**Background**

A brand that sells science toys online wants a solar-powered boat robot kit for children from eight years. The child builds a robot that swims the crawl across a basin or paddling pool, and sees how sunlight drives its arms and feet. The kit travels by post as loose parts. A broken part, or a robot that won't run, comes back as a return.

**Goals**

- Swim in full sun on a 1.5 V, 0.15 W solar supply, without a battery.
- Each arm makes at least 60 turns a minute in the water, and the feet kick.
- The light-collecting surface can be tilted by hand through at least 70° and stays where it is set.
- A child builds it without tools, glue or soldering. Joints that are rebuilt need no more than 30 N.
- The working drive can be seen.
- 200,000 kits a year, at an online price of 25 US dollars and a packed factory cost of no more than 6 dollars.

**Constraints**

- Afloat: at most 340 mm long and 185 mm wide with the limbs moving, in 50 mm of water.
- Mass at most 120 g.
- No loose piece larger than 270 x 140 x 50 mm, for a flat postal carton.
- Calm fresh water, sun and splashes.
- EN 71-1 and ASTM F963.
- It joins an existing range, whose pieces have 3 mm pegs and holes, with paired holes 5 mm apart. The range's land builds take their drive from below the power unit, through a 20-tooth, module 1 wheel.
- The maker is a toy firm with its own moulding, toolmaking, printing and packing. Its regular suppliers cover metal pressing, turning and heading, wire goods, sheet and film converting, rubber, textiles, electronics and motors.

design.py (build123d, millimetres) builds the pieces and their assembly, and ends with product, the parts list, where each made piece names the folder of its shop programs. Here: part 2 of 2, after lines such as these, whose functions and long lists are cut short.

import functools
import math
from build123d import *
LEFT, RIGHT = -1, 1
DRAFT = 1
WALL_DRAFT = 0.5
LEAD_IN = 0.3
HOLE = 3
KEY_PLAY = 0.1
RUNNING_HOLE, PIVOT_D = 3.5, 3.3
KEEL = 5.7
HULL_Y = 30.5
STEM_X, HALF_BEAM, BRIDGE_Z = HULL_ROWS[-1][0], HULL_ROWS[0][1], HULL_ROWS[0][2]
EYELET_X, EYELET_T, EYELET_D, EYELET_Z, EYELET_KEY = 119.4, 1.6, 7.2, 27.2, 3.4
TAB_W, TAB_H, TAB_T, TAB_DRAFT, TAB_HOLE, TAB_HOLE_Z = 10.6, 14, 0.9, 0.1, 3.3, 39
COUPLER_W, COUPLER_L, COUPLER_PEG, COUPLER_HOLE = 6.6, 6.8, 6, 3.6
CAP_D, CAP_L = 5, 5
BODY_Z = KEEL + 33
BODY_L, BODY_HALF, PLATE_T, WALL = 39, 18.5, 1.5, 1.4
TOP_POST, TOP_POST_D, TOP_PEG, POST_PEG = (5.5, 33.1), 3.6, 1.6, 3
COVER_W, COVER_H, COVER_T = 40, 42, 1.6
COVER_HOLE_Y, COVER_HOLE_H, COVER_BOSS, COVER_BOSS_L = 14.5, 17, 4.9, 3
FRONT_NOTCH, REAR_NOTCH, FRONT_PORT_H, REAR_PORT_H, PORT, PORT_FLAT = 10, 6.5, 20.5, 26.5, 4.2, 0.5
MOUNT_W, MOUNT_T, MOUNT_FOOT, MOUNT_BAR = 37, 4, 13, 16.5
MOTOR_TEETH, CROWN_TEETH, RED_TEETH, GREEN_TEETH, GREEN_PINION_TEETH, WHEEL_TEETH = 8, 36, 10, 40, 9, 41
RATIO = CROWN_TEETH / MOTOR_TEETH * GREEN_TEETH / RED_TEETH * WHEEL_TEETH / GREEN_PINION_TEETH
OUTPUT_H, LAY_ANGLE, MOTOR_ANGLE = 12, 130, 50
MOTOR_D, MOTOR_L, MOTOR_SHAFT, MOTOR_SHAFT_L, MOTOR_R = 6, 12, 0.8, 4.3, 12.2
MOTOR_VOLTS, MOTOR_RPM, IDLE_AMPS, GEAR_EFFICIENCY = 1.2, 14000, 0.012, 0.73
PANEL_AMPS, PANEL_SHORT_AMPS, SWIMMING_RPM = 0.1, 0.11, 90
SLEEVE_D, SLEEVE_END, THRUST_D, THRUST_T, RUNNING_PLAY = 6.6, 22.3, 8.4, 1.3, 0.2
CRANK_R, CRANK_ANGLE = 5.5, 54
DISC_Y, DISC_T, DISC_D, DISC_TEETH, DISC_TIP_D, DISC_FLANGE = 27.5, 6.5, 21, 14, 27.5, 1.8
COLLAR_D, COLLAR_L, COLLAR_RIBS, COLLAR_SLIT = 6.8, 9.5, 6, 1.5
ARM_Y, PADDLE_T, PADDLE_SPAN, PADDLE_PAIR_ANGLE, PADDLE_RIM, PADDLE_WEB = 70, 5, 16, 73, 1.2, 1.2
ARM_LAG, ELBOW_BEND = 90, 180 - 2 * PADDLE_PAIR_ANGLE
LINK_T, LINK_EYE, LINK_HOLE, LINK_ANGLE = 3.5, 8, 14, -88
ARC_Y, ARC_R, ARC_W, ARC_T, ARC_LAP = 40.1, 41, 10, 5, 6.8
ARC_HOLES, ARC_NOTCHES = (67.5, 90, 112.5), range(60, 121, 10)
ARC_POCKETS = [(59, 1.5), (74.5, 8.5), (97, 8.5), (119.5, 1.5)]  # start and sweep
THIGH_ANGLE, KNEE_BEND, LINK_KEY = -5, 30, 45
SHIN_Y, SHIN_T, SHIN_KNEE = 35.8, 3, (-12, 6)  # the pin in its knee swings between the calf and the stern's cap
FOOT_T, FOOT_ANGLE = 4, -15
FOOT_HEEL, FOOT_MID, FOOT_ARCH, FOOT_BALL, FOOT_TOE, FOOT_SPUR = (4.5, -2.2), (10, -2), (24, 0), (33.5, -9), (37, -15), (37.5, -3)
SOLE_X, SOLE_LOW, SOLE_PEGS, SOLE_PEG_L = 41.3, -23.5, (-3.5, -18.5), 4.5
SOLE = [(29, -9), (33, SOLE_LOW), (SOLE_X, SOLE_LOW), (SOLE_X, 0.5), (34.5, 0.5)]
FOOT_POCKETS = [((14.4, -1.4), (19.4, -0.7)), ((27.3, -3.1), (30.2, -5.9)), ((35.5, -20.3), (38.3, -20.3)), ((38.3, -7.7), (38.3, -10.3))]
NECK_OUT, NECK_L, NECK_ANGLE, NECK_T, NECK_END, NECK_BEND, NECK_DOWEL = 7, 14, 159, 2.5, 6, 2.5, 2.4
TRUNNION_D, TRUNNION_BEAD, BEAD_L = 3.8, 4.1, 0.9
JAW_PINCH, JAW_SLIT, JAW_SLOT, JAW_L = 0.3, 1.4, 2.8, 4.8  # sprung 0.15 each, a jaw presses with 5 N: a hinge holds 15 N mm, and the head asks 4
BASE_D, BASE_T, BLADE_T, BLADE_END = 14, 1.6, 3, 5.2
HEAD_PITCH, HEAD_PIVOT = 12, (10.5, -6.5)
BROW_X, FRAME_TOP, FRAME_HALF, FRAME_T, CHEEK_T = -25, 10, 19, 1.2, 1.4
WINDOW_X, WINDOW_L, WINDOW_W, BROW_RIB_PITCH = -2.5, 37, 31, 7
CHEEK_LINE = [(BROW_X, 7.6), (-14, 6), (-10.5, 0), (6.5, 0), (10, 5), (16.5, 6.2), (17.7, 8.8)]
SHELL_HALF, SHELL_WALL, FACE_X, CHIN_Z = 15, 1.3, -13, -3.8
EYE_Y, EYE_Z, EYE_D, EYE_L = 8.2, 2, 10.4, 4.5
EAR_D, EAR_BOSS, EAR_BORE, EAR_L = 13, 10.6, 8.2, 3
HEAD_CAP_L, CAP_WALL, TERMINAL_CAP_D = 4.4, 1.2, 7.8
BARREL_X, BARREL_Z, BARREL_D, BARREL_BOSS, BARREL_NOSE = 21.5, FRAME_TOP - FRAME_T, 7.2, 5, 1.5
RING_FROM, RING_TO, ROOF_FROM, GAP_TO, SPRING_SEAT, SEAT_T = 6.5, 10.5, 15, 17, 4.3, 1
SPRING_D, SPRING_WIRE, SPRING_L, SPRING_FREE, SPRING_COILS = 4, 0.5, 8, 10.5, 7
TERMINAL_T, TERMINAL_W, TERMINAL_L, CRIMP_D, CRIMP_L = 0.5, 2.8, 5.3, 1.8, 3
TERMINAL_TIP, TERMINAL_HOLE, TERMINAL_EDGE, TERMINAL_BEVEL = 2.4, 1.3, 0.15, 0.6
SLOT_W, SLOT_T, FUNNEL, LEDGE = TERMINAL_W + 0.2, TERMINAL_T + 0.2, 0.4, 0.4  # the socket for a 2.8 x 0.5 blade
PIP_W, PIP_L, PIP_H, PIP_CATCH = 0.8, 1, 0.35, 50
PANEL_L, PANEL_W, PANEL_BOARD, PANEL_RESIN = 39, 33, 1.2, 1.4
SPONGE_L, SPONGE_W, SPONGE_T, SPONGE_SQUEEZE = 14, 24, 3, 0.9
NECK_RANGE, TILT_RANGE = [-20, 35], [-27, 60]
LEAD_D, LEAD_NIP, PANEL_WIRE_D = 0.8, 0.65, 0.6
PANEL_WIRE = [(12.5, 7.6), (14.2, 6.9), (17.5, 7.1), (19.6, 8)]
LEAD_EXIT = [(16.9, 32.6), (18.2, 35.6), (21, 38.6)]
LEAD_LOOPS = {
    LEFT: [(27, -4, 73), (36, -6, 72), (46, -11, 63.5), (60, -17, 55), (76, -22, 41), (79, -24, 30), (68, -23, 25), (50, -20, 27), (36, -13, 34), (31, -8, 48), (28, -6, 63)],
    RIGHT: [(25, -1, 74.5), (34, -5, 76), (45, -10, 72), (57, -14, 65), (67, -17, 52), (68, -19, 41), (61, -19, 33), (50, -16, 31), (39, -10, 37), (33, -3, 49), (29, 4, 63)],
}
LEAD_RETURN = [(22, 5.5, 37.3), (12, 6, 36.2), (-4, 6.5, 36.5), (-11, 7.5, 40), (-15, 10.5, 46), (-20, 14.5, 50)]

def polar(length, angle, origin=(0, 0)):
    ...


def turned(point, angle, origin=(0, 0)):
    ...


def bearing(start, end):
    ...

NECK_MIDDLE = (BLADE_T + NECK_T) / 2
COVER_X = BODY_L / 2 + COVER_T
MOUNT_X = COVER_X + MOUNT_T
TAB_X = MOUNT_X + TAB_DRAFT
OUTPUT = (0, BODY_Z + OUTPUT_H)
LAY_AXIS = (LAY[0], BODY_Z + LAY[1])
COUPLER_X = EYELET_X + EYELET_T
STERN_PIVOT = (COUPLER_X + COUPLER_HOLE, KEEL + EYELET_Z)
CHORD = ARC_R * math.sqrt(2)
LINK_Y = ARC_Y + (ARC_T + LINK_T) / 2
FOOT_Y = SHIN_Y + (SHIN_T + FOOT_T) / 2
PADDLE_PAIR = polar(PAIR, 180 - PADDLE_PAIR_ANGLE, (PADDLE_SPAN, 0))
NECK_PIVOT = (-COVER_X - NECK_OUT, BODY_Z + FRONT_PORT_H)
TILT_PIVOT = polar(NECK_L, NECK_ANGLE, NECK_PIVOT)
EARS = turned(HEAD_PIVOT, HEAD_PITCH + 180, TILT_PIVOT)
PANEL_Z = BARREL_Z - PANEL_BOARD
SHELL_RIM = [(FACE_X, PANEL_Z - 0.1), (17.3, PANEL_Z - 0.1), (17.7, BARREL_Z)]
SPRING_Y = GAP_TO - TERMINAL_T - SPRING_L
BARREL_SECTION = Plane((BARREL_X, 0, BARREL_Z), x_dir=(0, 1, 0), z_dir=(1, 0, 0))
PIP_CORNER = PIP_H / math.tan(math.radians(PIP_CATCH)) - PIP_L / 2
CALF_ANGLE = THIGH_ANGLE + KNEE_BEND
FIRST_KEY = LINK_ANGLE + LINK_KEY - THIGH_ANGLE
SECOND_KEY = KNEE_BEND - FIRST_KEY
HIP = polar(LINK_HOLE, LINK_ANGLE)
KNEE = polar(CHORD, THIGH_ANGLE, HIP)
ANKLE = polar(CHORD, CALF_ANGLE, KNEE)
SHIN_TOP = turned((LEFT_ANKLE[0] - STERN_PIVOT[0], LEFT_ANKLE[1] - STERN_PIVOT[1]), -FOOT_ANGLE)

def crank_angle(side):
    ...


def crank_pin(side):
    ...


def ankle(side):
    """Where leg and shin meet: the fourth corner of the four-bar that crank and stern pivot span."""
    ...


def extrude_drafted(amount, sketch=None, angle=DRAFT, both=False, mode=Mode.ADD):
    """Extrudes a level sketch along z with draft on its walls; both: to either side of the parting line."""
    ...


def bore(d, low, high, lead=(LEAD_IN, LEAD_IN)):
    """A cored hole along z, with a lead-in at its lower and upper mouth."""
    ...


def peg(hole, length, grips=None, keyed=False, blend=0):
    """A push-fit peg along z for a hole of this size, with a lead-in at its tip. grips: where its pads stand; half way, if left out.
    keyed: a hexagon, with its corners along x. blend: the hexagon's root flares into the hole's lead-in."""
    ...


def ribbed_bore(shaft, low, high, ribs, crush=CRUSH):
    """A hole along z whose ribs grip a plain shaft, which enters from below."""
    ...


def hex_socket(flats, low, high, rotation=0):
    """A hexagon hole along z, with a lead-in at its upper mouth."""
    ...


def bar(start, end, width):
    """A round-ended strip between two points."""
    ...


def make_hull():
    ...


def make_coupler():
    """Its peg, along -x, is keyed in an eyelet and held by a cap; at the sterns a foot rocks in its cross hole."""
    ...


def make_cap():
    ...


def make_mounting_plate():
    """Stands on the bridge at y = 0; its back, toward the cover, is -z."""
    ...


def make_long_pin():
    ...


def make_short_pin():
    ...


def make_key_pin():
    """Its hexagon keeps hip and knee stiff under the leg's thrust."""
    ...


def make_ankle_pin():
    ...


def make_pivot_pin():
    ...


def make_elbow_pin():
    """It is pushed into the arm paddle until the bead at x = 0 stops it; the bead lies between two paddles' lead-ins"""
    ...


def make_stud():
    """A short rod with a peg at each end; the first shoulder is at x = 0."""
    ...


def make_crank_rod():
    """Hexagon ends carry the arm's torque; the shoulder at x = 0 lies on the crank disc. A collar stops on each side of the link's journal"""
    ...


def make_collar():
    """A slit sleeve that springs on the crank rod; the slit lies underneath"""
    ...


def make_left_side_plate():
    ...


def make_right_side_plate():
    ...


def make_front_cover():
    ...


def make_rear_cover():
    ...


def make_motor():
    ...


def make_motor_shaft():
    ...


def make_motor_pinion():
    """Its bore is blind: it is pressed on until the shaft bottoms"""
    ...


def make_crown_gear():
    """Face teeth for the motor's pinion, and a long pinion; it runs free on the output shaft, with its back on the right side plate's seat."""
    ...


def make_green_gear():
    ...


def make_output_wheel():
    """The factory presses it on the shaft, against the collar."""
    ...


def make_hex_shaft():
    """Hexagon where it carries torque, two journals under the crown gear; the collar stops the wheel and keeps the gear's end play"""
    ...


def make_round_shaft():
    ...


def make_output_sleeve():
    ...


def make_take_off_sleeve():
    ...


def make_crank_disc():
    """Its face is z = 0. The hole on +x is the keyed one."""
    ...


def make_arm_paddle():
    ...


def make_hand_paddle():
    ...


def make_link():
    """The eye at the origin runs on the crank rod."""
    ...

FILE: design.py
def make_arc():
    """A quarter of a wheel's rim, from its hole at the origin to that at x = CHORD; the laps lie on +z."""
    hub = (CHORD / 2, -CHORD / 2)
    ends = [Location((0, 0), 225), Location((CHORD, 0), -45)]
    with BuildPart() as arc:
        with BuildSketch():
            with BuildLine():
                for r in (ARC_R - ARC_W / 2, ARC_R + ARC_W / 2):
                    CenterArc(hub, r, 45, 90)
                for end in ends:
                    Polyline(*[(end * Pos(x, y)).position for x, y in ((0, -ARC_W / 2), (3, -4.2), (5.6, 0), (3, 4.2), (0, ARC_W / 2))])
            make_face()
            with Locations(*[polar(ARC_R - ARC_W / 2 - 0.5, a, hub) for a in ARC_NOTCHES]):
                Circle(1.5, mode=Mode.SUBTRACT)
        extrude_drafted(ARC_T / 2, both=True)
        with BuildSketch():
            with Locations(*ends):
                Rectangle(2 * ARC_LAP, 2 * ARC_W)
        extrude(amount=-ARC_T, mode=Mode.SUBTRACT)
        for way in (-1, 1):
            with BuildSketch(Plane.XY.offset(way * ARC_T / 2)):
                for start, sweep in ARC_POCKETS:
                    SlotArc(CenterArc(hub, ARC_R + 0.6, start, sweep, mode=Mode.PRIVATE), 4.4)
            extrude_drafted(way * (WALL - ARC_T) / 2, mode=Mode.SUBTRACT)
        with Locations(*[polar(ARC_R, a, hub) for a in ARC_HOLES]):
            add(bore(HOLE, -ARC_T / 2, ARC_T / 2), mode=Mode.SUBTRACT)
        with Locations(Location((0, 0), FIRST_KEY), Location((CHORD, 0), SECOND_KEY)):
            add(hex_socket(HOLE, 0, ARC_T / 2), mode=Mode.SUBTRACT)
    return arc.part


def make_shin():
    """The foot's lever: the stern pivot is the origin, and the leg pushes its top. Its lower end is"""
    with BuildPart() as shin:
        with BuildSketch():
            add([bar(FOOT_HEEL, (0, 0), 2 * HOLE), bar((0, 0), SHIN_KNEE, 2 * HOLE), bar(SHIN_KNEE, SHIN_TOP, 2 * HOLE)])
        extrude_drafted(SHIN_T / 2, both=True)
        with Locations(FOOT_HEEL, (0, 0), SHIN_KNEE):
            add(bore(HOLE, -SHIN_T / 2, SHIN_T / 2), mode=Mode.SUBTRACT)
        with Locations(SHIN_TOP):
            add(bore(RUNNING_HOLE, -SHIN_T / 2, SHIN_T / 2), mode=Mode.SUBTRACT)
    return shin.part


def make_foot():
    with BuildPart() as foot:
        with BuildSketch():
            add([bar((0, 0), FOOT_HEEL, 2 * HOLE), bar(FOOT_HEEL, FOOT_MID, 2 * HOLE), bar(FOOT_MID, FOOT_ARCH, 2 * HOLE), bar(FOOT_ARCH, FOOT_BALL, 2 * HOLE)])
            with Locations(FOOT_ARCH):
                Circle(4)
            with BuildSketch(mode=Mode.PRIVATE) as sole:
                Polygon(*SOLE, align=None)
                fillet(sole.vertices(), 2)
            add(sole.sketch)
        extrude_drafted(FOOT_T / 2, both=True)
        for way in (-1, 1):
            with BuildSketch(Plane.XY.offset(way * FOOT_T / 2)):
                add([bar(*ends, HOLE) for ends in FOOT_POCKETS])
            extrude_drafted(way * (WALL - FOOT_T) / 2, mode=Mode.SUBTRACT)
        with Locations(*[Plane((SOLE_X - 0.1, y, 0), z_dir=(1, 0, 0)) for y in SOLE_PEGS]):
            add(peg(HOLE, SOLE_PEG_L))
        with Locations((0, 0), FOOT_HEEL, FOOT_MID, FOOT_ARCH, FOOT_BALL, FOOT_TOE, FOOT_SPUR):
            add(bore(HOLE, -FOOT_T / 2, FOOT_T / 2), mode=Mode.SUBTRACT)
    return foot.part


# Neck and head


def trunnions():
    """A pair of plain journals along y. The neck's jaws snap over the bead at each end, which keeps them on"""
    r, bead, end = TRUNNION_D / 2, TRUNNION_BEAD / 2, BLADE_T / 2 + NECK_T
    with BuildPart() as pair:
        with BuildSketch():
            Polygon((0, 0), (r, 0), (r, end + 0.05), (bead, end + 0.15), (bead, end + 0.3), (r - LEAD_IN, end + BEAD_L), (0, end + BEAD_L), align=None)
            mirror(about=Plane.XZ)
        revolve(axis=Axis.Y)
    return pair.part


def make_neck_base():
    """Plugs into the front cover at x = 0; the neck turns on its trunnions."""
    with BuildPart() as base:
        with BuildSketch():
            Polygon((0, 0), (0, BASE_D / 2 - 3), (-0.1, BASE_D / 2), (-BASE_T + 0.4, BASE_D / 2), (-BASE_T, 3), (-BASE_T, 0), align=None)
        revolve(axis=Axis.X)
        with Locations(Plane.YZ * Rot(0, 0, 180)):  # the flat lies between two pads
            add(peg(PORT, COVER_T + COVER_BOSS_L, (1.1, 3.2)))
        with Locations((COVER_T - 0.1, 0, PORT / 2 - PORT_FLAT - KEY_PLAY / 2)):
            Box(COVER_BOSS_L + 1, PORT, 1, align=(Align.MIN, Align.CENTER, Align.MIN), mode=Mode.SUBTRACT)
        with BuildSketch(Plane.XZ):
            with Locations((-NECK_OUT, 0)):
                Circle(BLADE_END / 2)
                Rectangle(NECK_OUT - 1, BLADE_END, align=(Align.MIN, Align.CENTER))
        extrude(amount=BLADE_T / 2, both=True)
        with Locations((-NECK_OUT, 0, 0)):
            add(trunnions())
    return base.part


def neck_half(side):
    """Each eye is slit into two sprung jaws, which pinch a trunnion and so keep the setting."""
    middle = (NECK_L / 2, NECK_BEND)
    eyes = [Location(eye, bearing(eye, middle)) for eye in ((0, 0), (NECK_L, 0))]
    with BuildPart() as seat:  # two arcs of the trunnion's radius, as they stand free
        for way, mode in ((-1, Mode.ADD), (1, Mode.INTERSECT)):
            with Locations((0, way * JAW_PINCH / 2)):
                add(bore(TRUNNION_D, BLADE_T / 2, BLADE_T / 2 + NECK_T, (LEAD_IN, 0)), mode=mode)
    with BuildPart() as half:
        with BuildSketch(Plane.XY.offset(NECK_MIDDLE)):
            add([bar((0, 0), middle, NECK_END), bar(middle, (NECK_L, 0), NECK_END)])
            with Locations(*eyes):
                add(bar((0, 0), (JAW_L - JAW_SLOT / 2, 0), JAW_SLOT), mode=Mode.SUBTRACT)
                Rectangle(NECK_END, JAW_SLIT, align=(Align.MAX, Align.CENTER), mode=Mode.SUBTRACT)
        extrude_drafted(NECK_T / 2, both=True)
        with BuildSketch():
            with Locations(middle):
                Circle(NECK_DOWEL)
        extrude(amount=BLADE_T / 2)
        with Locations(*eyes):
            add(seat.part, mode=Mode.SUBTRACT)
        if side == LEFT:
            with Locations(Plane((*middle, 0), z_dir=(0, 0, -1))):
                add(peg(NECK_DOWEL, POST_PEG))
            with Locations(middle):
                add(bore(NECK_DOWEL, 1.4, BLADE_T / 2 + NECK_T, (0, 0)), mode=Mode.SUBTRACT)
        else:
            with Locations(middle):
                add(bore(NECK_DOWEL, 0, BLADE_T / 2 + NECK_T, (LEAD_IN, 0)), mode=Mode.SUBTRACT)
            mirror(about=Plane.XY, mode=Mode.REPLACE)
    return half.part


def make_left_neck_half():
    return neck_half(LEFT)


def make_right_neck_half():
    return neck_half(RIGHT)


def beyond(line, way, reach=60):
    """All that lies over (1) or under (-1) a line of (x, z) points that runs along the head."""
    corners = [(-reach, line[0][1]), *line, (reach, line[-1][1]), (reach, way * reach), (-reach, way * reach)]
    with BuildPart() as room:
        with BuildSketch(Plane.XZ):
            Polygon(*corners[::way], align=None)
        extrude(amount=reach, both=True)
    return room.part


def across(x, z, d, start, end):
    """A round on each side of the head, from y = start to end; from 0, it runs right through."""
    with BuildPart() as pair:
        for low, high in ((-end, -start), (start, end)) if start else ((-end, end),):
            with BuildSketch(Plane.XZ.offset(low)):
                with Locations((x, z)):
                    Circle(d / 2)
            extrude(amount=high - low)
    return pair.part


def spring_seats():
    """Both ends of each spring's trough rise over its axis, so that the spring stays in until the frame is on.
    The outer one is grooved for the blade: the coil waits on the two ledges, and the blade's bevel slips under it"""
    r = SPRING_SEAT / 2
    lean = r * math.tan(math.radians(DRAFT))
    with BuildPart() as seats:
        with BuildSketch(BARREL_SECTION):
            Polygon((SPRING_Y - SEAT_T, 0), (SPRING_Y, 0), (SPRING_Y - lean / 2, r / 2), (SPRING_Y - SEAT_T / 2, r), (SPRING_Y - SEAT_T + lean, r), align=None)
            Polygon((GAP_TO - LEDGE, 0), (GAP_TO + SEAT_T, 0), (GAP_TO + SEAT_T - lean, r), (GAP_TO + LEAD_IN, r), (GAP_TO - LEDGE + lean / 2, r / 2), align=None)
        extrude(amount=r, both=True)
        add(across(BARREL_X, BARREL_Z, SPRING_SEAT - 0.1, 0, FRAME_HALF), mode=Mode.INTERSECT)
        mirror(about=Plane.XZ)
    return seats.part


def blade_grooves():
    """Each blade runs down a groove and stops on its floor; the cavity reaches up to the pip through a drain there."""
    with BuildPart() as grooves:
        with BuildSketch(Plane.XY.offset(BARREL_Z)) as groove:
            with Locations((BARREL_X, GAP_TO)):
                Rectangle(SLOT_W, SEAT_T, align=(Align.CENTER, Align.MAX))
        extrude(amount=-TERMINAL_TIP - 0.1)
        extrude_drafted(BARREL_D / 2, Plane.XY.offset(BARREL_Z) * groove.sketch_local, -DRAFT)
        mirror(about=Plane.XZ)
        add(drains())
    return grooves.part


def drains():
    with BuildPart() as pair:
        with Locations((BARREL_X, GAP_TO, BARREL_Z + PIP_CORNER)):
            Box(PIP_W + 0.4, SEAT_T, BARREL_D / 2, align=(Align.CENTER, Align.MAX, Align.MAX))
        mirror(about=Plane.XZ)
    return pair.part


def pips():
    """A blade's tip rides up the ramp, and the spring then drops its hole over the pip; the steep side holds 8 N"""
    with BuildPart() as pair:
        with BuildSketch(BARREL_SECTION):
            Polygon((GAP_TO, -PIP_L / 2), (GAP_TO + SEAT_T / 4, 0), (GAP_TO + SEAT_T / 4, PIP_L / 2), (GAP_TO, PIP_L / 2), (GAP_TO - PIP_H, PIP_CORNER), align=None)
        extrude(amount=PIP_W / 2, both=True)
        mirror(about=Plane.XZ)
    return pair.part


def blade_slots():
    """A funnel and a close slot through each barrel's roof lead the blade down the wall, and keep it from being levered off its pip."""
    top = BARREL_D / 2
    with BuildPart() as slots:
        for z, flare in ((0, 0), (top - 2 * FUNNEL, 0), (top, FUNNEL)):
            with BuildSketch(Plane.XY.offset(BARREL_Z + z)):
                with Locations((BARREL_X, GAP_TO - SLOT_T / 2)):
                    Rectangle(SLOT_W + 2 * flare, SLOT_T + 2 * flare)
        loft(ruled=True)
        mirror(about=Plane.XZ)
    return slots.part


def make_panel_frame():
    rear = BARREL_X - BARREL_D / 2 + 0.8
    with BuildPart() as frame:
        with BuildSketch(Plane.XY.offset(-1)):
            with Locations(((BROW_X + rear) / 2, 0)):
                RectangleRounded(rear - BROW_X, 2 * FRAME_HALF, 1)
        extrude(amount=FRAME_TOP + 1, taper=DRAFT)
        chamfer(frame.edges().group_by(Axis.Z)[-1], 0.4)
        with BuildSketch(Plane.XY.offset(-1)):
            with Locations((BROW_X + CHEEK_T, 0)):
                Rectangle(2 * (rear - BROW_X), 2 * (FRAME_HALF - CHEEK_T), align=(Align.MIN, Align.CENTER))
        extrude(amount=BARREL_Z + 1, taper=DRAFT, mode=Mode.SUBTRACT)
        with Locations(*[(BROW_X + CHEEK_T / 2, k * BROW_RIB_PITCH, BARREL_Z) for k in range(-2, 3)]):  # ribs under the brow
            Box(1.9, 1, 2.4, align=(Align.MIN, Align.CENTER, Align.CENTER))
        with BuildSketch(Plane.XY.offset(BARREL_Z)):
            with Locations((WINDOW_X, 0)):
                RectangleRounded(WINDOW_L, WINDOW_W, 0.8)
        extrude(amount=FRAME_T, mode=Mode.SUBTRACT)
        with Locations((rear - 1, 0, BARREL_Z)):  # a flat deck between the two barrels
            Box(BARREL_X + BARREL_D / 2 - 0.3 - rear + 1, 2 * RING_FROM, FRAME_T, align=(Align.MIN, Align.CENTER, Align.MIN))
        add([across(BARREL_X, BARREL_Z, d, start, end) for d, start, end in (
            (BARREL_D, RING_FROM, RING_TO), (BARREL_D, ROOF_FROM, FRAME_HALF), (BARREL_BOSS, FRAME_HALF, FRAME_HALF + EAR_L))])
        add([Solid.make_cone(BARREL_D / 2, BARREL_BOSS / 2 - 0.7, BARREL_NOSE, Plane((BARREL_X, way * RING_FROM, BARREL_Z), z_dir=(0, -way, 0))) for way in (-1, 1)])
        add([across(BARREL_X, BARREL_Z, SPRING_SEAT, SPRING_Y - SEAT_T - 0.1, GAP_TO + SEAT_T + 0.1), blade_slots()], mode=Mode.SUBTRACT)
        add(across(0, 0, EAR_BOSS, FRAME_HALF - 0.5, FRAME_HALF + EAR_L))
        add(across(0, 0, EAR_BORE, FRAME_HALF + 0.1, FRAME_HALF + EAR_L), mode=Mode.SUBTRACT)
        add(beyond(CHEEK_LINE, -1), mode=Mode.SUBTRACT)
    return frame.part


def head_tub(inset, top):
    """The head shell's body up to z = top, or the room that lies inset within it."""
    lean = math.tan(math.radians(DRAFT))
    with BuildPart() as tub:
        with BuildSketch(Plane.XZ) as profile:
            Polygon((FACE_X, CHIN_Z), (6, CHIN_Z), (BARREL_X - 1, 5), (BARREL_X - 0.7, 20), (FACE_X - 0.5, 20), align=None)
            fillet(profile.vertices().group_by(Axis.Y)[0], 1.6)
            if inset:
                offset(amount=-inset, kind=Kind.INTERSECTION)
        extrude(amount=FRAME_HALF, both=True)
        with BuildSketch(Plane.YZ):
            Polygon(*[(way * (SHELL_HALF - inset + (z - BARREL_Z) * lean), z) for way, z in ((-1, CHIN_Z), (1, CHIN_Z), (1, top), (-1, top))], align=None)
        extrude(amount=2 * BARREL_X, both=True, mode=Mode.INTERSECT)
    return tub.part


def eye_planes():
    return [Plane((FACE_X - EYE_L, way * EYE_Y, EYE_Z), z_dir=(1, 0, 0)) for way in (-1, 1)]


def trunnion_windows():
    """The core reaches down through these to form the tops of the trunnions."""
    with BuildPart() as windows:
        with BuildSketch(Plane.XY.offset(HEAD_PIVOT[1])):
            with Locations(*[(HEAD_PIVOT[0], way * (BLADE_T + NECK_T + BEAD_L + 0.4) / 2) for way in (-1, 1)]):
                Rectangle(TRUNNION_BEAD + 0.6, NECK_T + BEAD_L + 0.4)
        extrude_drafted(FRAME_TOP - HEAD_PIVOT[1], angle=-DRAFT)
    return windows.part


def ear_gaps(inset=0):
    """The head shell's side walls are open over the trough that carries the ears."""
    with BuildPart() as gaps:
        with BuildSketch(Plane.XY.offset(FRAME_TOP)):
            with Locations((0, -SHELL_HALF - 7 + inset), (0, SHELL_HALF + 7 - inset)):
                Rectangle(EAR_BOSS + 2, 20)
        extrude_drafted(-FRAME_TOP, angle=3)
    return gaps.part


def make_head_shell():
    seat = PANEL_Z - SPONGE_T + SPONGE_SQUEEZE
    with BuildPart() as trough:  # runs right across, and ends in the lower halves of the ear bosses
        add(across(0, 0, EAR_BOSS, 0, FRAME_HALF + EAR_L))
        split(bisect_by=Plane.XY, keep=Keep.BOTTOM)
    with BuildPart() as room:
        add([head_tub(SHELL_WALL, FRAME_TOP + 1), across(0, 0, EAR_BORE, 0, FRAME_HALF + EAR_L)])
        with BuildSketch(Plane.XY.offset(-EAR_BOSS / 2)):  # two ribs carry the sponge
            with Locations((WINDOW_X, -SPONGE_W / 4), (WINDOW_X, SPONGE_W / 4)):
                Rectangle(SPONGE_L, SHELL_WALL)
        extrude_drafted(seat + EAR_BOSS / 2, angle=WALL_DRAFT, mode=Mode.SUBTRACT)
        split(bisect_by=Plane((SHELL_RIM[1][0], 0, PANEL_Z - 0.1), z_dir=(1, 0, -0.3)), keep=Keep.BOTTOM)
    with BuildPart() as shell:
        add([head_tub(0, FRAME_TOP), trough.part])
        with BuildSketch(Plane.XZ):
            with Locations(HEAD_PIVOT):
                Circle(BLADE_END / 2)
                Polygon((-BLADE_END / 2, 0), (BLADE_END / 2, 0), (BLADE_END / 2 + 0.3, 8), (-BLADE_END / 2 - 0.3, 8), align=None)
        extrude(amount=BLADE_T / 2, both=True)
        for plane in eye_planes():
            with BuildSketch(plane.offset(EYE_L + 0.5)):
                Circle(EYE_D / 2)
            extrude(amount=-EYE_L - 0.5, taper=DRAFT)
        add([room.part, ear_gaps()], mode=Mode.SUBTRACT)
        for plane in eye_planes():  # each eye is a cup with a raised lens
            with BuildSketch(plane):
                Circle(EYE_D / 2 - 1.2)
            extrude(amount=EYE_L - 0.5, taper=DRAFT, mode=Mode.SUBTRACT)
            with BuildSketch(plane.offset(EYE_L - 0.5)):
                Circle(2.6)
            extrude(amount=-1.2, taper=30)
        add([across(BARREL_X, BARREL_Z, BARREL_D, 0, FRAME_HALF), across(BARREL_X, BARREL_Z, BARREL_BOSS, FRAME_HALF, FRAME_HALF + EAR_L)])
        add([across(BARREL_X, BARREL_Z, SPRING_SEAT, SPRING_Y, GAP_TO - LEDGE), across(BARREL_X, BARREL_Z, SPRING_SEAT, 0, SPRING_Y - 1.4)], mode=Mode.SUBTRACT)
        with Locations(*[(BARREL_X - 3.5, way * (SPRING_Y + 1), BARREL_Z) for way in (-1, 1)]):  # ways for the panel's wires
            Box(5, 1.6, 4.4, mode=Mode.SUBTRACT)
        add(trunnion_windows(), mode=Mode.SUBTRACT)
        with Locations((HEAD_PIVOT[0], 0, HEAD_PIVOT[1])):
            add(trunnions())
        add(beyond(SHELL_RIM, 1), mode=Mode.SUBTRACT)
        add(spring_seats())
        add(blade_grooves(), mode=Mode.SUBTRACT)
        add(pips())
    return shell.part


def head_cap(outer, inner):
    """Pushed over a split boss, it holds frame and shell together; its mouth is z = 0."""
    with BuildPart() as cap:
        with BuildSketch():
            Circle(outer / 2)
        extrude(amount=HEAD_CAP_L, taper=DRAFT)
        fillet(cap.edges().sort_by(Axis.Z)[-1], 0.7)
        add(ribbed_bore(inner, 0, HEAD_CAP_L - CAP_WALL, 8), mode=Mode.SUBTRACT)
    return cap.part


def make_ear_cap():
    with BuildPart() as cap:
        add(head_cap(EAR_D, EAR_BOSS))
        with BuildSketch(Plane.XY.offset(HEAD_CAP_L)):
            Circle(EAR_D / 2 - 2)
        extrude(amount=-0.2, mode=Mode.SUBTRACT)
    return cap.part


def make_terminal_cap():
    return head_cap(TERMINAL_CAP_D, BARREL_BOSS)


def make_solar_panel():
    with BuildPart() as panel:
        Box(PANEL_L, PANEL_W, PANEL_BOARD, align=(Align.CENTER, Align.CENTER, Align.MIN))
        with BuildSketch(Plane.XY.offset(PANEL_BOARD)):
            RectangleRounded(WINDOW_L - 0.3, WINDOW_W - 0.3, 1.2)
        extrude(amount=PANEL_RESIN)
        fillet(panel.edges().group_by(Axis.Z)[-1], 0.9)
    return panel.part


def make_sponge():
    with BuildPart() as sponge:
        with BuildSketch():
            RectangleRounded(SPONGE_L, SPONGE_W, 1)
        extrude(amount=SPONGE_T)
    return sponge.part


def make_contact_spring():
    """The factory solders the panel's wire to its inner end."""
    with BuildPart() as spring:
        with BuildSketch():
            Circle(SPRING_D / 2)
            Circle(SPRING_D / 2 - SPRING_WIRE, mode=Mode.SUBTRACT)
        extrude(amount=SPRING_L)
    return spring.part


def make_terminal():
    """A 2.8 x 0.5 flag blade with a coined tip and its detent hole at the origin; the crimp stands out along -y."""
    t, edge = TERMINAL_T / 2, TERMINAL_EDGE / 2
    with BuildPart() as terminal:
        with BuildSketch() as blade:
            with Locations((-TERMINAL_TIP, 0)):
                Rectangle(TERMINAL_TIP + TERMINAL_L + CRIMP_D / 2 - 0.2, TERMINAL_W, align=(Align.MIN, Align.CENTER))
            chamfer(blade.vertices().group_by(Axis.X)[0], 0.4)
            Circle(TERMINAL_HOLE / 2, mode=Mode.SUBTRACT)
        extrude(amount=t, both=True)
        with BuildSketch(Plane.XZ):
            Polygon((-TERMINAL_TIP, edge), (TERMINAL_BEVEL - TERMINAL_TIP, t), (-TERMINAL_TIP, t), align=None)
            mirror(about=Plane.XZ)
        extrude(amount=TERMINAL_W, both=True, mode=Mode.SUBTRACT)
        with BuildSketch(Plane.XZ.offset(TERMINAL_W / 2 - 0.4)):
            with Locations((TERMINAL_L, 0)):
                Circle(CRIMP_D / 2)
        extrude(amount=CRIMP_L)
    return terminal.part


# Placing


def flat(point, y, angle=0, flip=False):
    """A flat piece standing fore and aft at (x, z), turned by angle as seen from the left. Its z points to the left, or flipped to the right."""
    return Pos(point[0], y, point[1]) * Rot(0, -angle, 0) * Rot(-90 if flip else 90, 0, 0)


def pinned(point, y, way, angle=0):
    """A pin or rod at (x, z) whose own x points along y, this way."""
    return Pos(point[0], y, point[1]) * Rot(0, -angle, 0) * Rot(0, 0, 90 * way)


def facing(end, x, z):
    """A cover or plate across the boat, its z toward the bow (-1) or the stern (1)."""
    return Location(Plane((end * x, 0, z), x_dir=(0, end, 0), z_dir=(end, 0, 0)))


def at(point, y=0):
    return [point[0], y, point[1]]


def arm_angle(side):
    return crank_angle(side) - ARM_LAG


def on_arm(side, point):
    return turned((point[0] + PADDLE_SPAN, point[1]), arm_angle(side), crank_pin(side))


def on_hand(side, reach):
    return polar(reach, arm_angle(side) + ELBOW_BEND, on_arm(side, (PADDLE_SPAN, 0)))


def leg_angle(side):
    return bearing(crank_pin(side), ankle(side)) - bearing((0, 0), ANKLE)


def on_leg(side, point):
    return turned(point, leg_angle(side), crank_pin(side))


def foot_angle(side):
    return bearing(STERN_PIVOT, ankle(side)) - bearing((0, 0), SHIN_TOP)


def on_foot(side, point):
    return turned(point, foot_angle(side), STERN_PIVOT)


def meshing(angle, teeth, toward, other_teeth):
    """The angle of the gear that meshes, in the direction toward, with one that stands at angle."""
    return toward + 180 + 180 / other_teeth + (toward - angle) * teeth / other_teeth


if __name__ == "__main__":
    SIDES = ENDS = (-1, 1)
    green_angle = meshing(CRANK_ANGLE, WHEEL_TEETH, LAY_ANGLE, GREEN_PINION_TEETH)
    red_angle = meshing(green_angle, GREEN_TEETH, LAY_ANGLE + 180, RED_TEETH)
    pinion_angle = 180 / MOTOR_TEETH + (red_angle - MOTOR_ANGLE) * CROWN_TEETH / MOTOR_TEETH
    motor_way = at(polar(1, MOTOR_ANGLE))
    motor_place = Location(Plane(at(OUTPUT), x_dir=(0, 1, 0), z_dir=motor_way))
    body_place = flat((0, BODY_Z), 0)
    head_place = Pos(*at(EARS)) * Rot(0, -HEAD_PITCH, 0)
    barrel = (BARREL_X, BARREL_Z)
    rear_key = {LEFT: SECOND_KEY, RIGHT: -FIRST_KEY}
    stems = [(end, side) for end in ENDS for side in SIDES]

    coupler, cap, mounting_plate = make_coupler(), make_cap(), make_mounting_plate()
    long_pin, short_pin, elbow_pin, stud = make_long_pin(), make_short_pin(), make_elbow_pin(), make_stud()
    key_pin, ankle_pin, pivot_pin = make_key_pin(), make_ankle_pin(), make_pivot_pin()
    crank_disc, crank_rod, collar = make_crank_disc(), make_crank_rod(), make_collar()
    arm_paddle, hand_paddle = make_arm_paddle(), make_hand_paddle()
    link, arc, shin, foot = make_link(), make_arc(), make_shin(), make_foot()
    ear_cap, terminal_cap, contact_spring, terminal = make_ear_cap(), make_terminal_cap(), make_contact_spring(), make_terminal()

    assembly = Compound(children=[
        Pos(0, 0, KEEL) * make_hull(),  # Hull-1
        *[flat((e * COUPLER_X, KEEL + EYELET_Z), s * HULL_Y, 90 - 90 * e) * coupler for e, s in stems],  # Coupler
        *[Pos(e * (EYELET_X - CAP_L / 2), s * HULL_Y, KEEL + EYELET_Z) * Rot(0, 90, 0) * cap for e, s in stems],  # Cap
        *[facing(e, COVER_X + MOUNT_T / 2, KEEL + BRIDGE_Z) * mounting_plate for e in ENDS],  # Mounting plate
        *[Pos(e * (TAB_X + TAB_T), 0, KEEL + TAB_HOLE_Z) * Rot(0, 0, 90 + 90 * e) * stud for e in ENDS],  # Stud
        *[Pos(e * MOUNT_X, s * COVER_HOLE_Y, BODY_Z + COVER_HOLE_H) * Rot(0, 0, 90 + 90 * e) * Rot(45, 0, 0) * short_pin for e, s in stems],  # Short pin
        body_place * make_left_side_plate(),  # Left side plate-1
        body_place * make_right_side_plate(),  # Right side plate-1
        facing(-1, BODY_L / 2, BODY_Z) * make_front_cover(),  # Front cover-1
        facing(1, BODY_L / 2, BODY_Z) * make_rear_cover(),  # Rear cover-1
        motor_place * make_motor(),  # Motor-1
        motor_place * make_motor_shaft(),  # Motor shaft-1
        motor_place * Rot(0, 0, pinion_angle) * make_motor_pinion(),  # Motor pinion-1
        flat(OUTPUT, 0, red_angle) * make_crown_gear(),  # Crown gear-1
        flat(LAY_AXIS, 0, green_angle) * make_green_gear(),  # Green gear-1
        flat(LAY_AXIS, 0) * make_round_shaft(),  # Round shaft-1
        flat(OUTPUT, 0, CRANK_ANGLE) * make_output_wheel(),  # Output wheel-1
        flat(OUTPUT, 0, CRANK_ANGLE) * make_hex_shaft(),  # Hex shaft-1
        flat(OUTPUT, 0, CRANK_ANGLE) * make_take_off_sleeve(),  # Take-off sleeve-1
        flat(OUTPUT, 0, CRANK_ANGLE, flip=True) * make_output_sleeve(),  # Output sleeve-1
        *[flat(OUTPUT, s * DISC_Y, crank_angle(s), s == RIGHT) * crank_disc for s in SIDES],  # Crank disc
        *[pinned(crank_pin(s), s * DISC_Y, s, crank_angle(s)) * crank_rod for s in SIDES],  # Crank rod
        *[flat(crank_pin(s), s * (LINK_Y + k * ((LINK_T + COLLAR_L) / 2 + RUNNING_PLAY))) * collar for s in SIDES for k in (-1, 1)],  # Collar
        *[flat(on_arm(s, (0, 0)), s * (ARM_Y + PADDLE_T / 2), arm_angle(s)) * arm_paddle for s in SIDES],  # Arm paddle
        *[flat(on_hand(s, PADDLE_SPAN), s * (ARM_Y + k * PADDLE_T), arm_angle(s) + ELBOW_BEND, True) * hand_paddle for s in SIDES for k in (-0.5, 1.5)],  # Hand paddle
        *[pinned(on_arm(s, p), s * (ARM_Y + PADDLE_T), s) * elbow_pin for s in SIDES for p in ((PADDLE_SPAN, 0), PADDLE_PAIR)],  # Elbow pin
        *[pinned(on_hand(s, k * PADDLE_SPAN), s * (ARM_Y + 2 * PADDLE_T), -s) * long_pin for s in SIDES for k in (1, 2)],  # Long pin
        *[flat(crank_pin(s), s * LINK_Y, leg_angle(s) + LINK_ANGLE, s == RIGHT) * link for s in SIDES],  # Link
        flat(on_leg(LEFT, HIP), -ARC_Y, leg_angle(LEFT) + THIGH_ANGLE) * arc,  # Arc-1
        flat(on_leg(RIGHT, KNEE), ARC_Y, leg_angle(RIGHT) + THIGH_ANGLE + 180, flip=True) * arc,  # Arc-2
        flat(on_leg(LEFT, KNEE), -ARC_Y, leg_angle(LEFT) + CALF_ANGLE, flip=True) * arc,  # Arc-3
        flat(on_leg(RIGHT, ANKLE), ARC_Y, leg_angle(RIGHT) + CALF_ANGLE + 180) * arc,  # Arc-4
        *[pinned(on_leg(s, HIP), s * (LINK_Y + LINK_T / 2), -s, leg_angle(s) + LINK_ANGLE - s * LINK_KEY) * key_pin for s in SIDES],  # Key pin
        *[pinned(on_leg(s, KNEE), s * (ARC_Y - ARC_T / 2), s, leg_angle(s) + THIGH_ANGLE + rear_key[s]) * key_pin for s in SIDES],  # Key pin
        *[pinned(ankle(s), s * (SHIN_Y - SHIN_T / 2 - RUNNING_PLAY), s, leg_angle(s) + CALF_ANGLE - rear_key[s]) * ankle_pin for s in SIDES],  # Ankle pin
        *[flat(STERN_PIVOT, s * SHIN_Y, foot_angle(s)) * shin for s in SIDES],  # Shin
        *[flat(STERN_PIVOT, s * FOOT_Y, foot_angle(s)) * foot for s in SIDES],  # Foot
        *[pinned(STERN_PIVOT, s * (HULL_Y - COUPLER_W / 2 - RUNNING_PLAY), s) * pivot_pin for s in SIDES],  # Pivot pin
        *[pinned(on_foot(s, FOOT_HEEL), s * (FOOT_Y + FOOT_T / 2), -s) * short_pin for s in SIDES],  # Short pin
        *[pinned(on_foot(s, SHIN_KNEE), s * (SHIN_Y - SHIN_T / 2), s) * short_pin for s in SIDES],  # Short pin
        *[pinned(on_foot(s, FOOT_ARCH), s * (FOOT_Y - FOOT_T / 2), s) * short_pin for s in SIDES],  # Short pin
        *[pinned(on_foot(s, FOOT_SPUR), s * (FOOT_Y + FOOT_T / 2), -s) * stud for s in SIDES],  # Stud
        Pos(-COVER_X, 0, NECK_PIVOT[1]) * make_neck_base(),  # Neck base-1
        flat(NECK_PIVOT, 0, NECK_ANGLE) * make_left_neck_half(),  # Left neck half-1
        flat(NECK_PIVOT, 0, NECK_ANGLE) * make_right_neck_half(),  # Right neck half-1
        head_place * make_head_shell(),  # Head shell-1
        head_place * make_panel_frame(),  # Panel frame-1
        head_place * Pos(WINDOW_X, 0, PANEL_Z) * make_solar_panel(),  # Solar panel-1
        head_place * Pos(WINDOW_X, 0, PANEL_Z - SPONGE_T) * make_sponge(),  # Sponge-1
        *[head_place * flat((0, 0), s * FRAME_HALF, 0, s == RIGHT) * ear_cap for s in SIDES],  # Ear cap
        *[head_place * flat(barrel, s * FRAME_HALF, 0, s == RIGHT) * terminal_cap for s in SIDES],  # Terminal cap
        *[head_place * flat(barrel, s * SPRING_Y, 0, s == RIGHT) * contact_spring for s in SIDES],  # Contact spring
        *[head_place * flat(barrel, s * (GAP_TO - TERMINAL_T / 2), 90) * terminal for s in SIDES],  # Terminal
    ])

    def made(material, finish, *names):
        return {name: {"folder": name.lower().replace(" ", "_").replace("-", "_"), "material": material, "finish": finish} for name in names}

    NAME, FROM_LEFT = {LEFT: "left", RIGHT: "right"}, [0, -1, 0]
    HEEL_PINS, SHIN_PINS, ARCH_PINS = 5, 7, 9
    torque_per_amp = MOTOR_VOLTS / (MOTOR_RPM * math.pi / 30) * RATIO * GEAR_EFFICIENCY
    rated, peak = (round(torque_per_amp * (amps - IDLE_AMPS), 4) for amps in (PANEL_AMPS, PANEL_SHORT_AMPS))
    head_up = at(polar(1, 90 + HEAD_PITCH))

    def copies(piece, first, last):
        return [f"{piece}-{k}" for k in range(first, last + 1)]

    def one(piece, side, first=1):
        """The copy on this side, of a pair that is numbered from first."""
        return f"{piece}-{first + (side == RIGHT)}"

    def two(piece, side):
        return copies(piece, 2 + side, 3 + side)

    arm = {s: [one("Arm paddle", s), *two("Hand paddle", s), *two("Elbow pin", s), *two("Long pin", s)] for s in SIDES}
    leg = {s: [one("Link", s), one("Arc", s), one("Arc", s, 3), one("Key pin", s), one("Key pin", s, 3)] for s in SIDES}
    flipper = {s: [one("Shin", s), one("Foot", s), *[one("Short pin", s, k) for k in (HEEL_PINS, SHIN_PINS, ARCH_PINS)], one("Stud", s, 3)] for s in SIDES}

    def pressed(s):
        """Each pin and rod of one side's limbs, and the pieces that it is pushed into."""
        link, thigh, calf, hip_pin, knee_pin = leg[s]
        shin, foot, heel_pin, shin_pin, arch_pin, toe_stud = flipper[s]
        return [(one("Crank rod", s), [one("Crank disc", s), one("Arm paddle", s)]),
                *[(pin, [one("Arm paddle", s), *two("Hand paddle", s)]) for pin in two("Elbow pin", s)],
                *[(pin, two("Hand paddle", s)) for pin in two("Long pin", s)],
                (hip_pin, [link, thigh]), (knee_pin, [thigh, calf]), (one("Ankle pin", s), [calf]),
                (one("Pivot pin", s), [shin, foot]), (heel_pin, [shin, foot]), (shin_pin, [shin]), (arch_pin, [foot]), (toe_stud, [foot])]

    def hinge(name, on, moves, point, y=0, **more):
        return {"name": name, "type": "hinge", "on": on, "moves": moves, "at": at(point, y), "axis": [0, -1, 0], **more}

    def put(*names, way=None, travel=30):
        return {"put": list(names), **({"from": way, "travel": travel} if way else {})}

    def group(name, *steps):
        return {"group": name, "steps": list(steps)}

    def limb_steps(s):
        out, inward = [0, s, 0], [0, -s, 0]
        link, thigh, calf, hip_pin, knee_pin = leg[s]
        (inner_collar, outer_collar), (inner_hand, outer_hand) = two("Collar", s), two("Hand paddle", s)
        return [put(one("Crank disc", s), way=out),
                group(f"{NAME[s]} rod", put(one("Crank rod", s)), put(inner_collar, way=inward)), put(f"@{NAME[s]} rod", way=out),
                group(f"{NAME[s]} leg", put(thigh), put(calf, way=inward), put(knee_pin, way=inward), put(link, way=out), put(hip_pin, way=out)),
                put(f"@{NAME[s]} leg", way=out, travel=50), put(outer_collar, way=out, travel=35),
                group(f"{NAME[s]} arm", put(one("Arm paddle", s)), put(*two("Elbow pin", s), way=out), put(inner_hand, way=inward), put(outer_hand, way=out),
                      put(*two("Long pin", s), way=out)),
                put(f"@{NAME[s]} arm", way=out)]

    def foot_steps(s):
        out, inward = [0, s, 0], [0, -s, 0]
        shin, foot, heel_pin, shin_pin, arch_pin, toe_stud = flipper[s]
        return [group(f"{NAME[s]} foot", put(foot), put(shin, way=inward), put(heel_pin, toe_stud, way=out), put(shin_pin, arch_pin, way=inward)),
                put(f"@{NAME[s]} foot", way=at(polar(1, 45)), travel=60),
                put(one("Pivot pin", s), one("Ankle pin", s), way=inward, travel=20)]

    def cable(side, d, places):
        """A wire through (body, point) places; it passes each in the direction from the one before to the one after."""
        points = [Vector(point) for _, point in places]
        ways = [((points[min(k + 1, len(points) - 1)] - p).normalized() if k < len(points) - 1 else Vector()) + ((p - points[k - 1]).normalized() if k else Vector())
                for k, p in enumerate(points)]
        return {"d": d, "finish": "red plastic" if side == LEFT else "black plastic",
                "through": [[body, list(point), list(way.normalized())] for (body, _), point, way in zip(places, points, ways)]}

    def in_head(point, y):
        return "head", at(turned(point, HEAD_PITCH, EARS), y)

    def panel_wire(s):
        return cable(s, PANEL_WIRE_D, [in_head(point, s * (SPRING_Y + 1)) for point in PANEL_WIRE])

    def motor_lead(s):
        """Out over the rear cover, a slack loop aft, and back along the deck to the head."""
        out = [("boat", (x, s * LEAD_D * 0.6, BODY_Z + h)) for x, h in (polar(MOTOR_R + MOTOR_L, MOTOR_ANGLE, (0, OUTPUT_H)), *LEAD_EXIT)]
        slack = [("boat", (x, y, KEEL + z)) for x, y, z in LEAD_LOOPS[s]]
        back = [("boat", (x, s * y, BODY_Z + h)) for x, y, h in LEAD_RETURN]
        end = [in_head((BARREL_X + CRIMP_L + aft, BARREL_Z + TERMINAL_L), s * (GAP_TO - TERMINAL_T / 2)) for aft in (3.5, 0)]
        return cable(s, LEAD_D, out + slack + back + end)

    MOTOR = "coreless DC motor 6 x 12, 1.2 V 14000 rpm 0.1 W, with leads"
    product = {
        "name": "Solar swimmer robot on a twin hull",
        "yearly": 200000,
        "pieces": {
            **made("PP", "white plastic", "Hull"),
            **made("ABS", "white plastic", "Coupler", "Mounting plate", "Left side plate", "Right side plate", "Arm paddle", "Hand paddle", "Link",
                   "Shin", "Foot", "Panel frame", "Ear cap", "Terminal cap"),
            **{name: {**piece, "flexible": True} for name, piece in made("ABS", "white plastic", "Left neck half", "Right neck half").items()},  # jaws of 1.2 to 1.6
            **made("ABS", "#e8cf00 plastic", "Cap", "Stud", "Short pin", "Long pin", "Key pin", "Ankle pin", "Pivot pin", "Elbow pin", "Crank rod"),
            "Collar": {"folder": "collar", "material": "ABS", "finish": "#e8cf00 plastic", "flexible": True},
            **made("ABS", "black plastic", "Crank disc", "Arc", "Neck base", "Head shell"),
            **made("ABS", "clear #0070b8", "Front cover", "Rear cover"),
            **made("acetal (POM)", "black plastic", "Take-off sleeve", "Output sleeve"),
            **made("acetal (POM)", "yellow plastic", "Motor pinion"),
            **made("acetal (POM)", "red plastic", "Crown gear"),
            **made("acetal (POM)", "green plastic", "Green gear"),
            **made("acetal (POM)", "white plastic", "Output wheel"),
            **made("cold-heading steel C10C", "nickel", "Round shaft", "Hex shaft"),
            **made("phosphor bronze", "phosphor bronze", "Contact spring"),
            **made("foam", "white foam", "Sponge"),
            "Motor": {"bought": MOTOR, "material": "steel", "finish": "nickel", "grams": 1.5},
            "Motor shaft": {"bought": MOTOR, "material": "steel", "finish": "steel", "grams": 0.08},
            "Solar panel": {"bought": "solar panel 39 x 33, 1.5 V 0.15 W, with wires", "material": "silicon in epoxy", "finish": "#1c1a24 plastic", "grams": 4.5},
            "Terminal": {"bought": "crimp flag blade terminal 2.8 x 0.5, tinned", "material": "brass", "finish": "tin", "grams": 0.1},
        },
        "bodies": {
            "boat": ["Hull-1"],
            "arms": ["Hex shaft-1", "Output wheel-1", "Take-off sleeve-1", "Output sleeve-1", *copies("Crank disc", 1, 2), *copies("Crank rod", 1, 2),
                     *copies("Collar", 1, 4), *arm[LEFT], *arm[RIGHT]],
            "green gear": ["Green gear-1"],
            "crown gear": ["Crown gear-1"],
            "rotor": ["Motor shaft-1", "Motor pinion-1"],
            **{f"{NAME[s]} leg": [*leg[s], one("Ankle pin", s)] for s in SIDES},
            **{f"{NAME[s]} foot": [*flipper[s], one("Pivot pin", s)] for s in SIDES},
            "neck": ["Left neck half-1", "Right neck half-1"],
            "head": ["Head shell-1", "Panel frame-1", "Solar panel-1", "Sponge-1", *copies("Ear cap", 1, 2), *copies("Terminal cap", 1, 2),
                     *copies("Contact spring", 1, 2), *copies("Terminal", 1, 2)],
        },
        # Pads, ribs, slit collars and the neck's jaws are drawn as moulded, and so reach into what they grip
        "joins": [
            *[[f"Cap-{k}", f"Coupler-{k}", "press"] for k in (1, 2, 3, 4)],
            *[[f"Stud-{k}", f"Mounting plate-{k}", "press"] for k in (1, 2)],
            *[[f"Short pin-{k}", other, "press"] for ks, others in (((1, 2), ("Front cover-1", "Mounting plate-1")), ((3, 4), ("Rear cover-1", "Mounting plate-2")))
              for k in ks for other in others],
            ["Left side plate-1", "Right side plate-1", "press"],
            *[[f"{end} cover-1", f"{side} side plate-1", "press"] for end in ("Front", "Rear") for side in ("Left", "Right")],
            ["Motor pinion-1", "Motor shaft-1", "press"],
            # The hexagon carries the torque, and the side plates shut these three in along the shaft
            *[[part, "Hex shaft-1", "press"] for part in ("Output wheel-1", "Take-off sleeve-1", "Output sleeve-1")],
            ["Crank disc-1", "Take-off sleeve-1", "press"],
            ["Crank disc-2", "Output sleeve-1", "press"],
            *[[pin, part, "press"] for s in SIDES for pin, parts in pressed(s) for part in parts],
            *[[collar, one("Crank rod", s), "clamp"] for s in SIDES for collar in two("Collar", s)],
            ["Neck base-1", "Front cover-1", "press"],
            ["Left neck half-1", "Right neck half-1", "press"],
            *[[cap, part, "press"] for cap in (*copies("Ear cap", 1, 2), *copies("Terminal cap", 1, 2)) for part in ("Head shell-1", "Panel frame-1")],
            # The blade snaps over the pip; what gives is the contact spring behind it
            *[[terminal, "Head shell-1", "snap"] for terminal in copies("Terminal", 1, 2)],
            ["Sponge-1", "Solar panel-1", "glue"],  # self-adhesive
        ],
        "joints": [
            hinge("stroke", "boat", "arms", OUTPUT),
            hinge("green gear", "boat", "green gear", LAY_AXIS),
            hinge("crown gear", "boat", "crown gear", OUTPUT),
            {"name": "motor", "type": "hinge", "on": "boat", "moves": "rotor", "at": at(polar(MOTOR_R, MOTOR_ANGLE, OUTPUT)), "axis": motor_way},
            *[hinge(f"{NAME[s]} hip", "arms", f"{NAME[s]} leg", crank_pin(s), s * LINK_Y) for s in SIDES],
            *[hinge(f"{NAME[s]} kick", "boat", f"{NAME[s]} foot", STERN_PIVOT, s * HULL_Y) for s in SIDES],
            # Both neck halves grip each trunnion; one is named
            hinge("neck", "boat", "neck", NECK_PIVOT, range=NECK_RANGE, holds_by=["Left neck half-1", "Neck base-1"]),
            hinge("head tilt", "neck", "head", TILT_PIVOT, range=TILT_RANGE, holds_by=["Left neck half-1", "Head shell-1"]),
        ],
        "loops": [{"between": [f"{NAME[s]} foot", f"{NAME[s]} leg"], "at": at(ankle(s), s * SHIN_Y), "axis": [0, -1, 0]} for s in SIDES],
        "couples": [
            {"follows": "green gear", "drive": "stroke", "ratio": -WHEEL_TEETH / GREEN_PINION_TEETH, "between": ["Green gear-1", "Output wheel-1"]},
            {"follows": "crown gear", "drive": "green gear", "ratio": -GREEN_TEETH / RED_TEETH, "between": ["Crown gear-1", "Green gear-1"]},
            {"follows": "motor", "drive": "crown gear", "ratio": CROWN_TEETH / MOTOR_TEETH, "between": ["Motor pinion-1", "Crown gear-1"]},
        ],
        # The panel's current limits the torque, and the water's drag the speed; both in full sun
        "drives": [{"joint": "stroke", "by": ["Motor-1", "Motor shaft-1"], "rated": rated, "peak": peak, "speed": 6 * SWIMMING_RPM}],
        "tools": [{"on": f"Hand paddle-{k}", "at": at(on_hand(s, 2 * PADDLE_SPAN), s * (ARM_Y + 1.5 * PADDLE_T)), "payload_kg": 0} for s, k in ((LEFT, 2), (RIGHT, 4))],
        "balances": True,
        # The only rail is the panel: 1.5 V, 0.1 A in full sun, and 0.11 A shorted. Two short wires take it to the contact springs,
        # which press the terminals of the motor's red and black leads (0.05 mm2, good for 1 A). There is no switch, driver or sensor:
        # shade or a pulled terminal stops the motor, and swapped terminals reverse it.
        "cables": [
            *[panel_wire(s) for s in SIDES],
            *[motor_lead(s) for s in SIDES],
        ],
        "order": [
            put("Right side plate-1"),
            put("Round shaft-1", way=FROM_LEFT),
            put("Output sleeve-1", way=FROM_LEFT),
            put("Crown gear-1", way=FROM_LEFT),
            group("motor", put("Motor-1", "Motor shaft-1"), put("Motor pinion-1", way=[-v for v in motor_way], travel=10)),
            put("@motor", way=FROM_LEFT),
            put("Green gear-1", way=FROM_LEFT),
            group("output", put("Hex shaft-1"), put("Output wheel-1", way=FROM_LEFT)),
            put("@output", way=FROM_LEFT, travel=40),
            put("Take-off sleeve-1", way=FROM_LEFT),
            put("Left side plate-1", way=FROM_LEFT),
            *[step for e, name, k in ((-1, "Front", 1), (1, "Rear", 2)) for step in (
                put(f"{name} cover-1", way=[e, 0, 0]), put(f"Mounting plate-{k}", way=[e, 0, 0]), put(*copies("Short pin", 2 * k - 1, 2 * k), way=[e, 0, 0]))],
            *[step for s in SIDES for step in limb_steps(s)],
            group("boat", put("Hull-1"), *[step for e, k in ((-1, 1), (1, 3)) for step in (
                put(*copies("Coupler", k, k + 1), way=[e, 0, 0]), {"put": copies("Cap", k, k + 1), "path": [[-e * 5.5, 0, 0], [0, 0, 20]]})]),
            put("@boat", way=[0, 0, -1], travel=70),
            put("Stud-1", way=[-1, 0, 0]),
            put("Stud-2", way=[1, 0, 0]),
            *[step for s in SIDES for step in foot_steps(s)],
            group("panel", put("Solar panel-1"), put("Sponge-1", way=[-v for v in head_up])),
            # The springs hang on the panel's wires, soldered on the bench, and go into the shell with it
            group("head", put("Head shell-1"), put("@panel", *copies("Contact spring", 1, 2), way=head_up), put("Panel frame-1", way=head_up),
                  *[put(one("Ear cap", s), one("Terminal cap", s), way=[0, s, 0]) for s in SIDES],
                  put("Right neck half-1", way=[0, 1, 0]), put("Neck base-1", way=FROM_LEFT), put("Left neck half-1", way=FROM_LEFT)),
            put("@head", way=[-1, 0, 0]),
            put(*copies("Terminal", 1, 2), way=head_up),
        ],
        "show": [
            {"move": {"head tilt": -25, "neck": 8}, "seconds": 0.7},
            {"move": {"head tilt": 22, "neck": -8}, "seconds": 0.8},
            {"move": {"head tilt": 0, "neck": 0}, "seconds": 0.5},
            {"move": {"stroke": 1080}, "seconds": 4.5, "steady": True},
        ],
        "spec": {"size": [294, 166, 102], "grams": 95, "volts": 1.5, "watts": 0.15,
                 "loads": [{"joint": "stroke", "newton_metres": peak}]},
    }
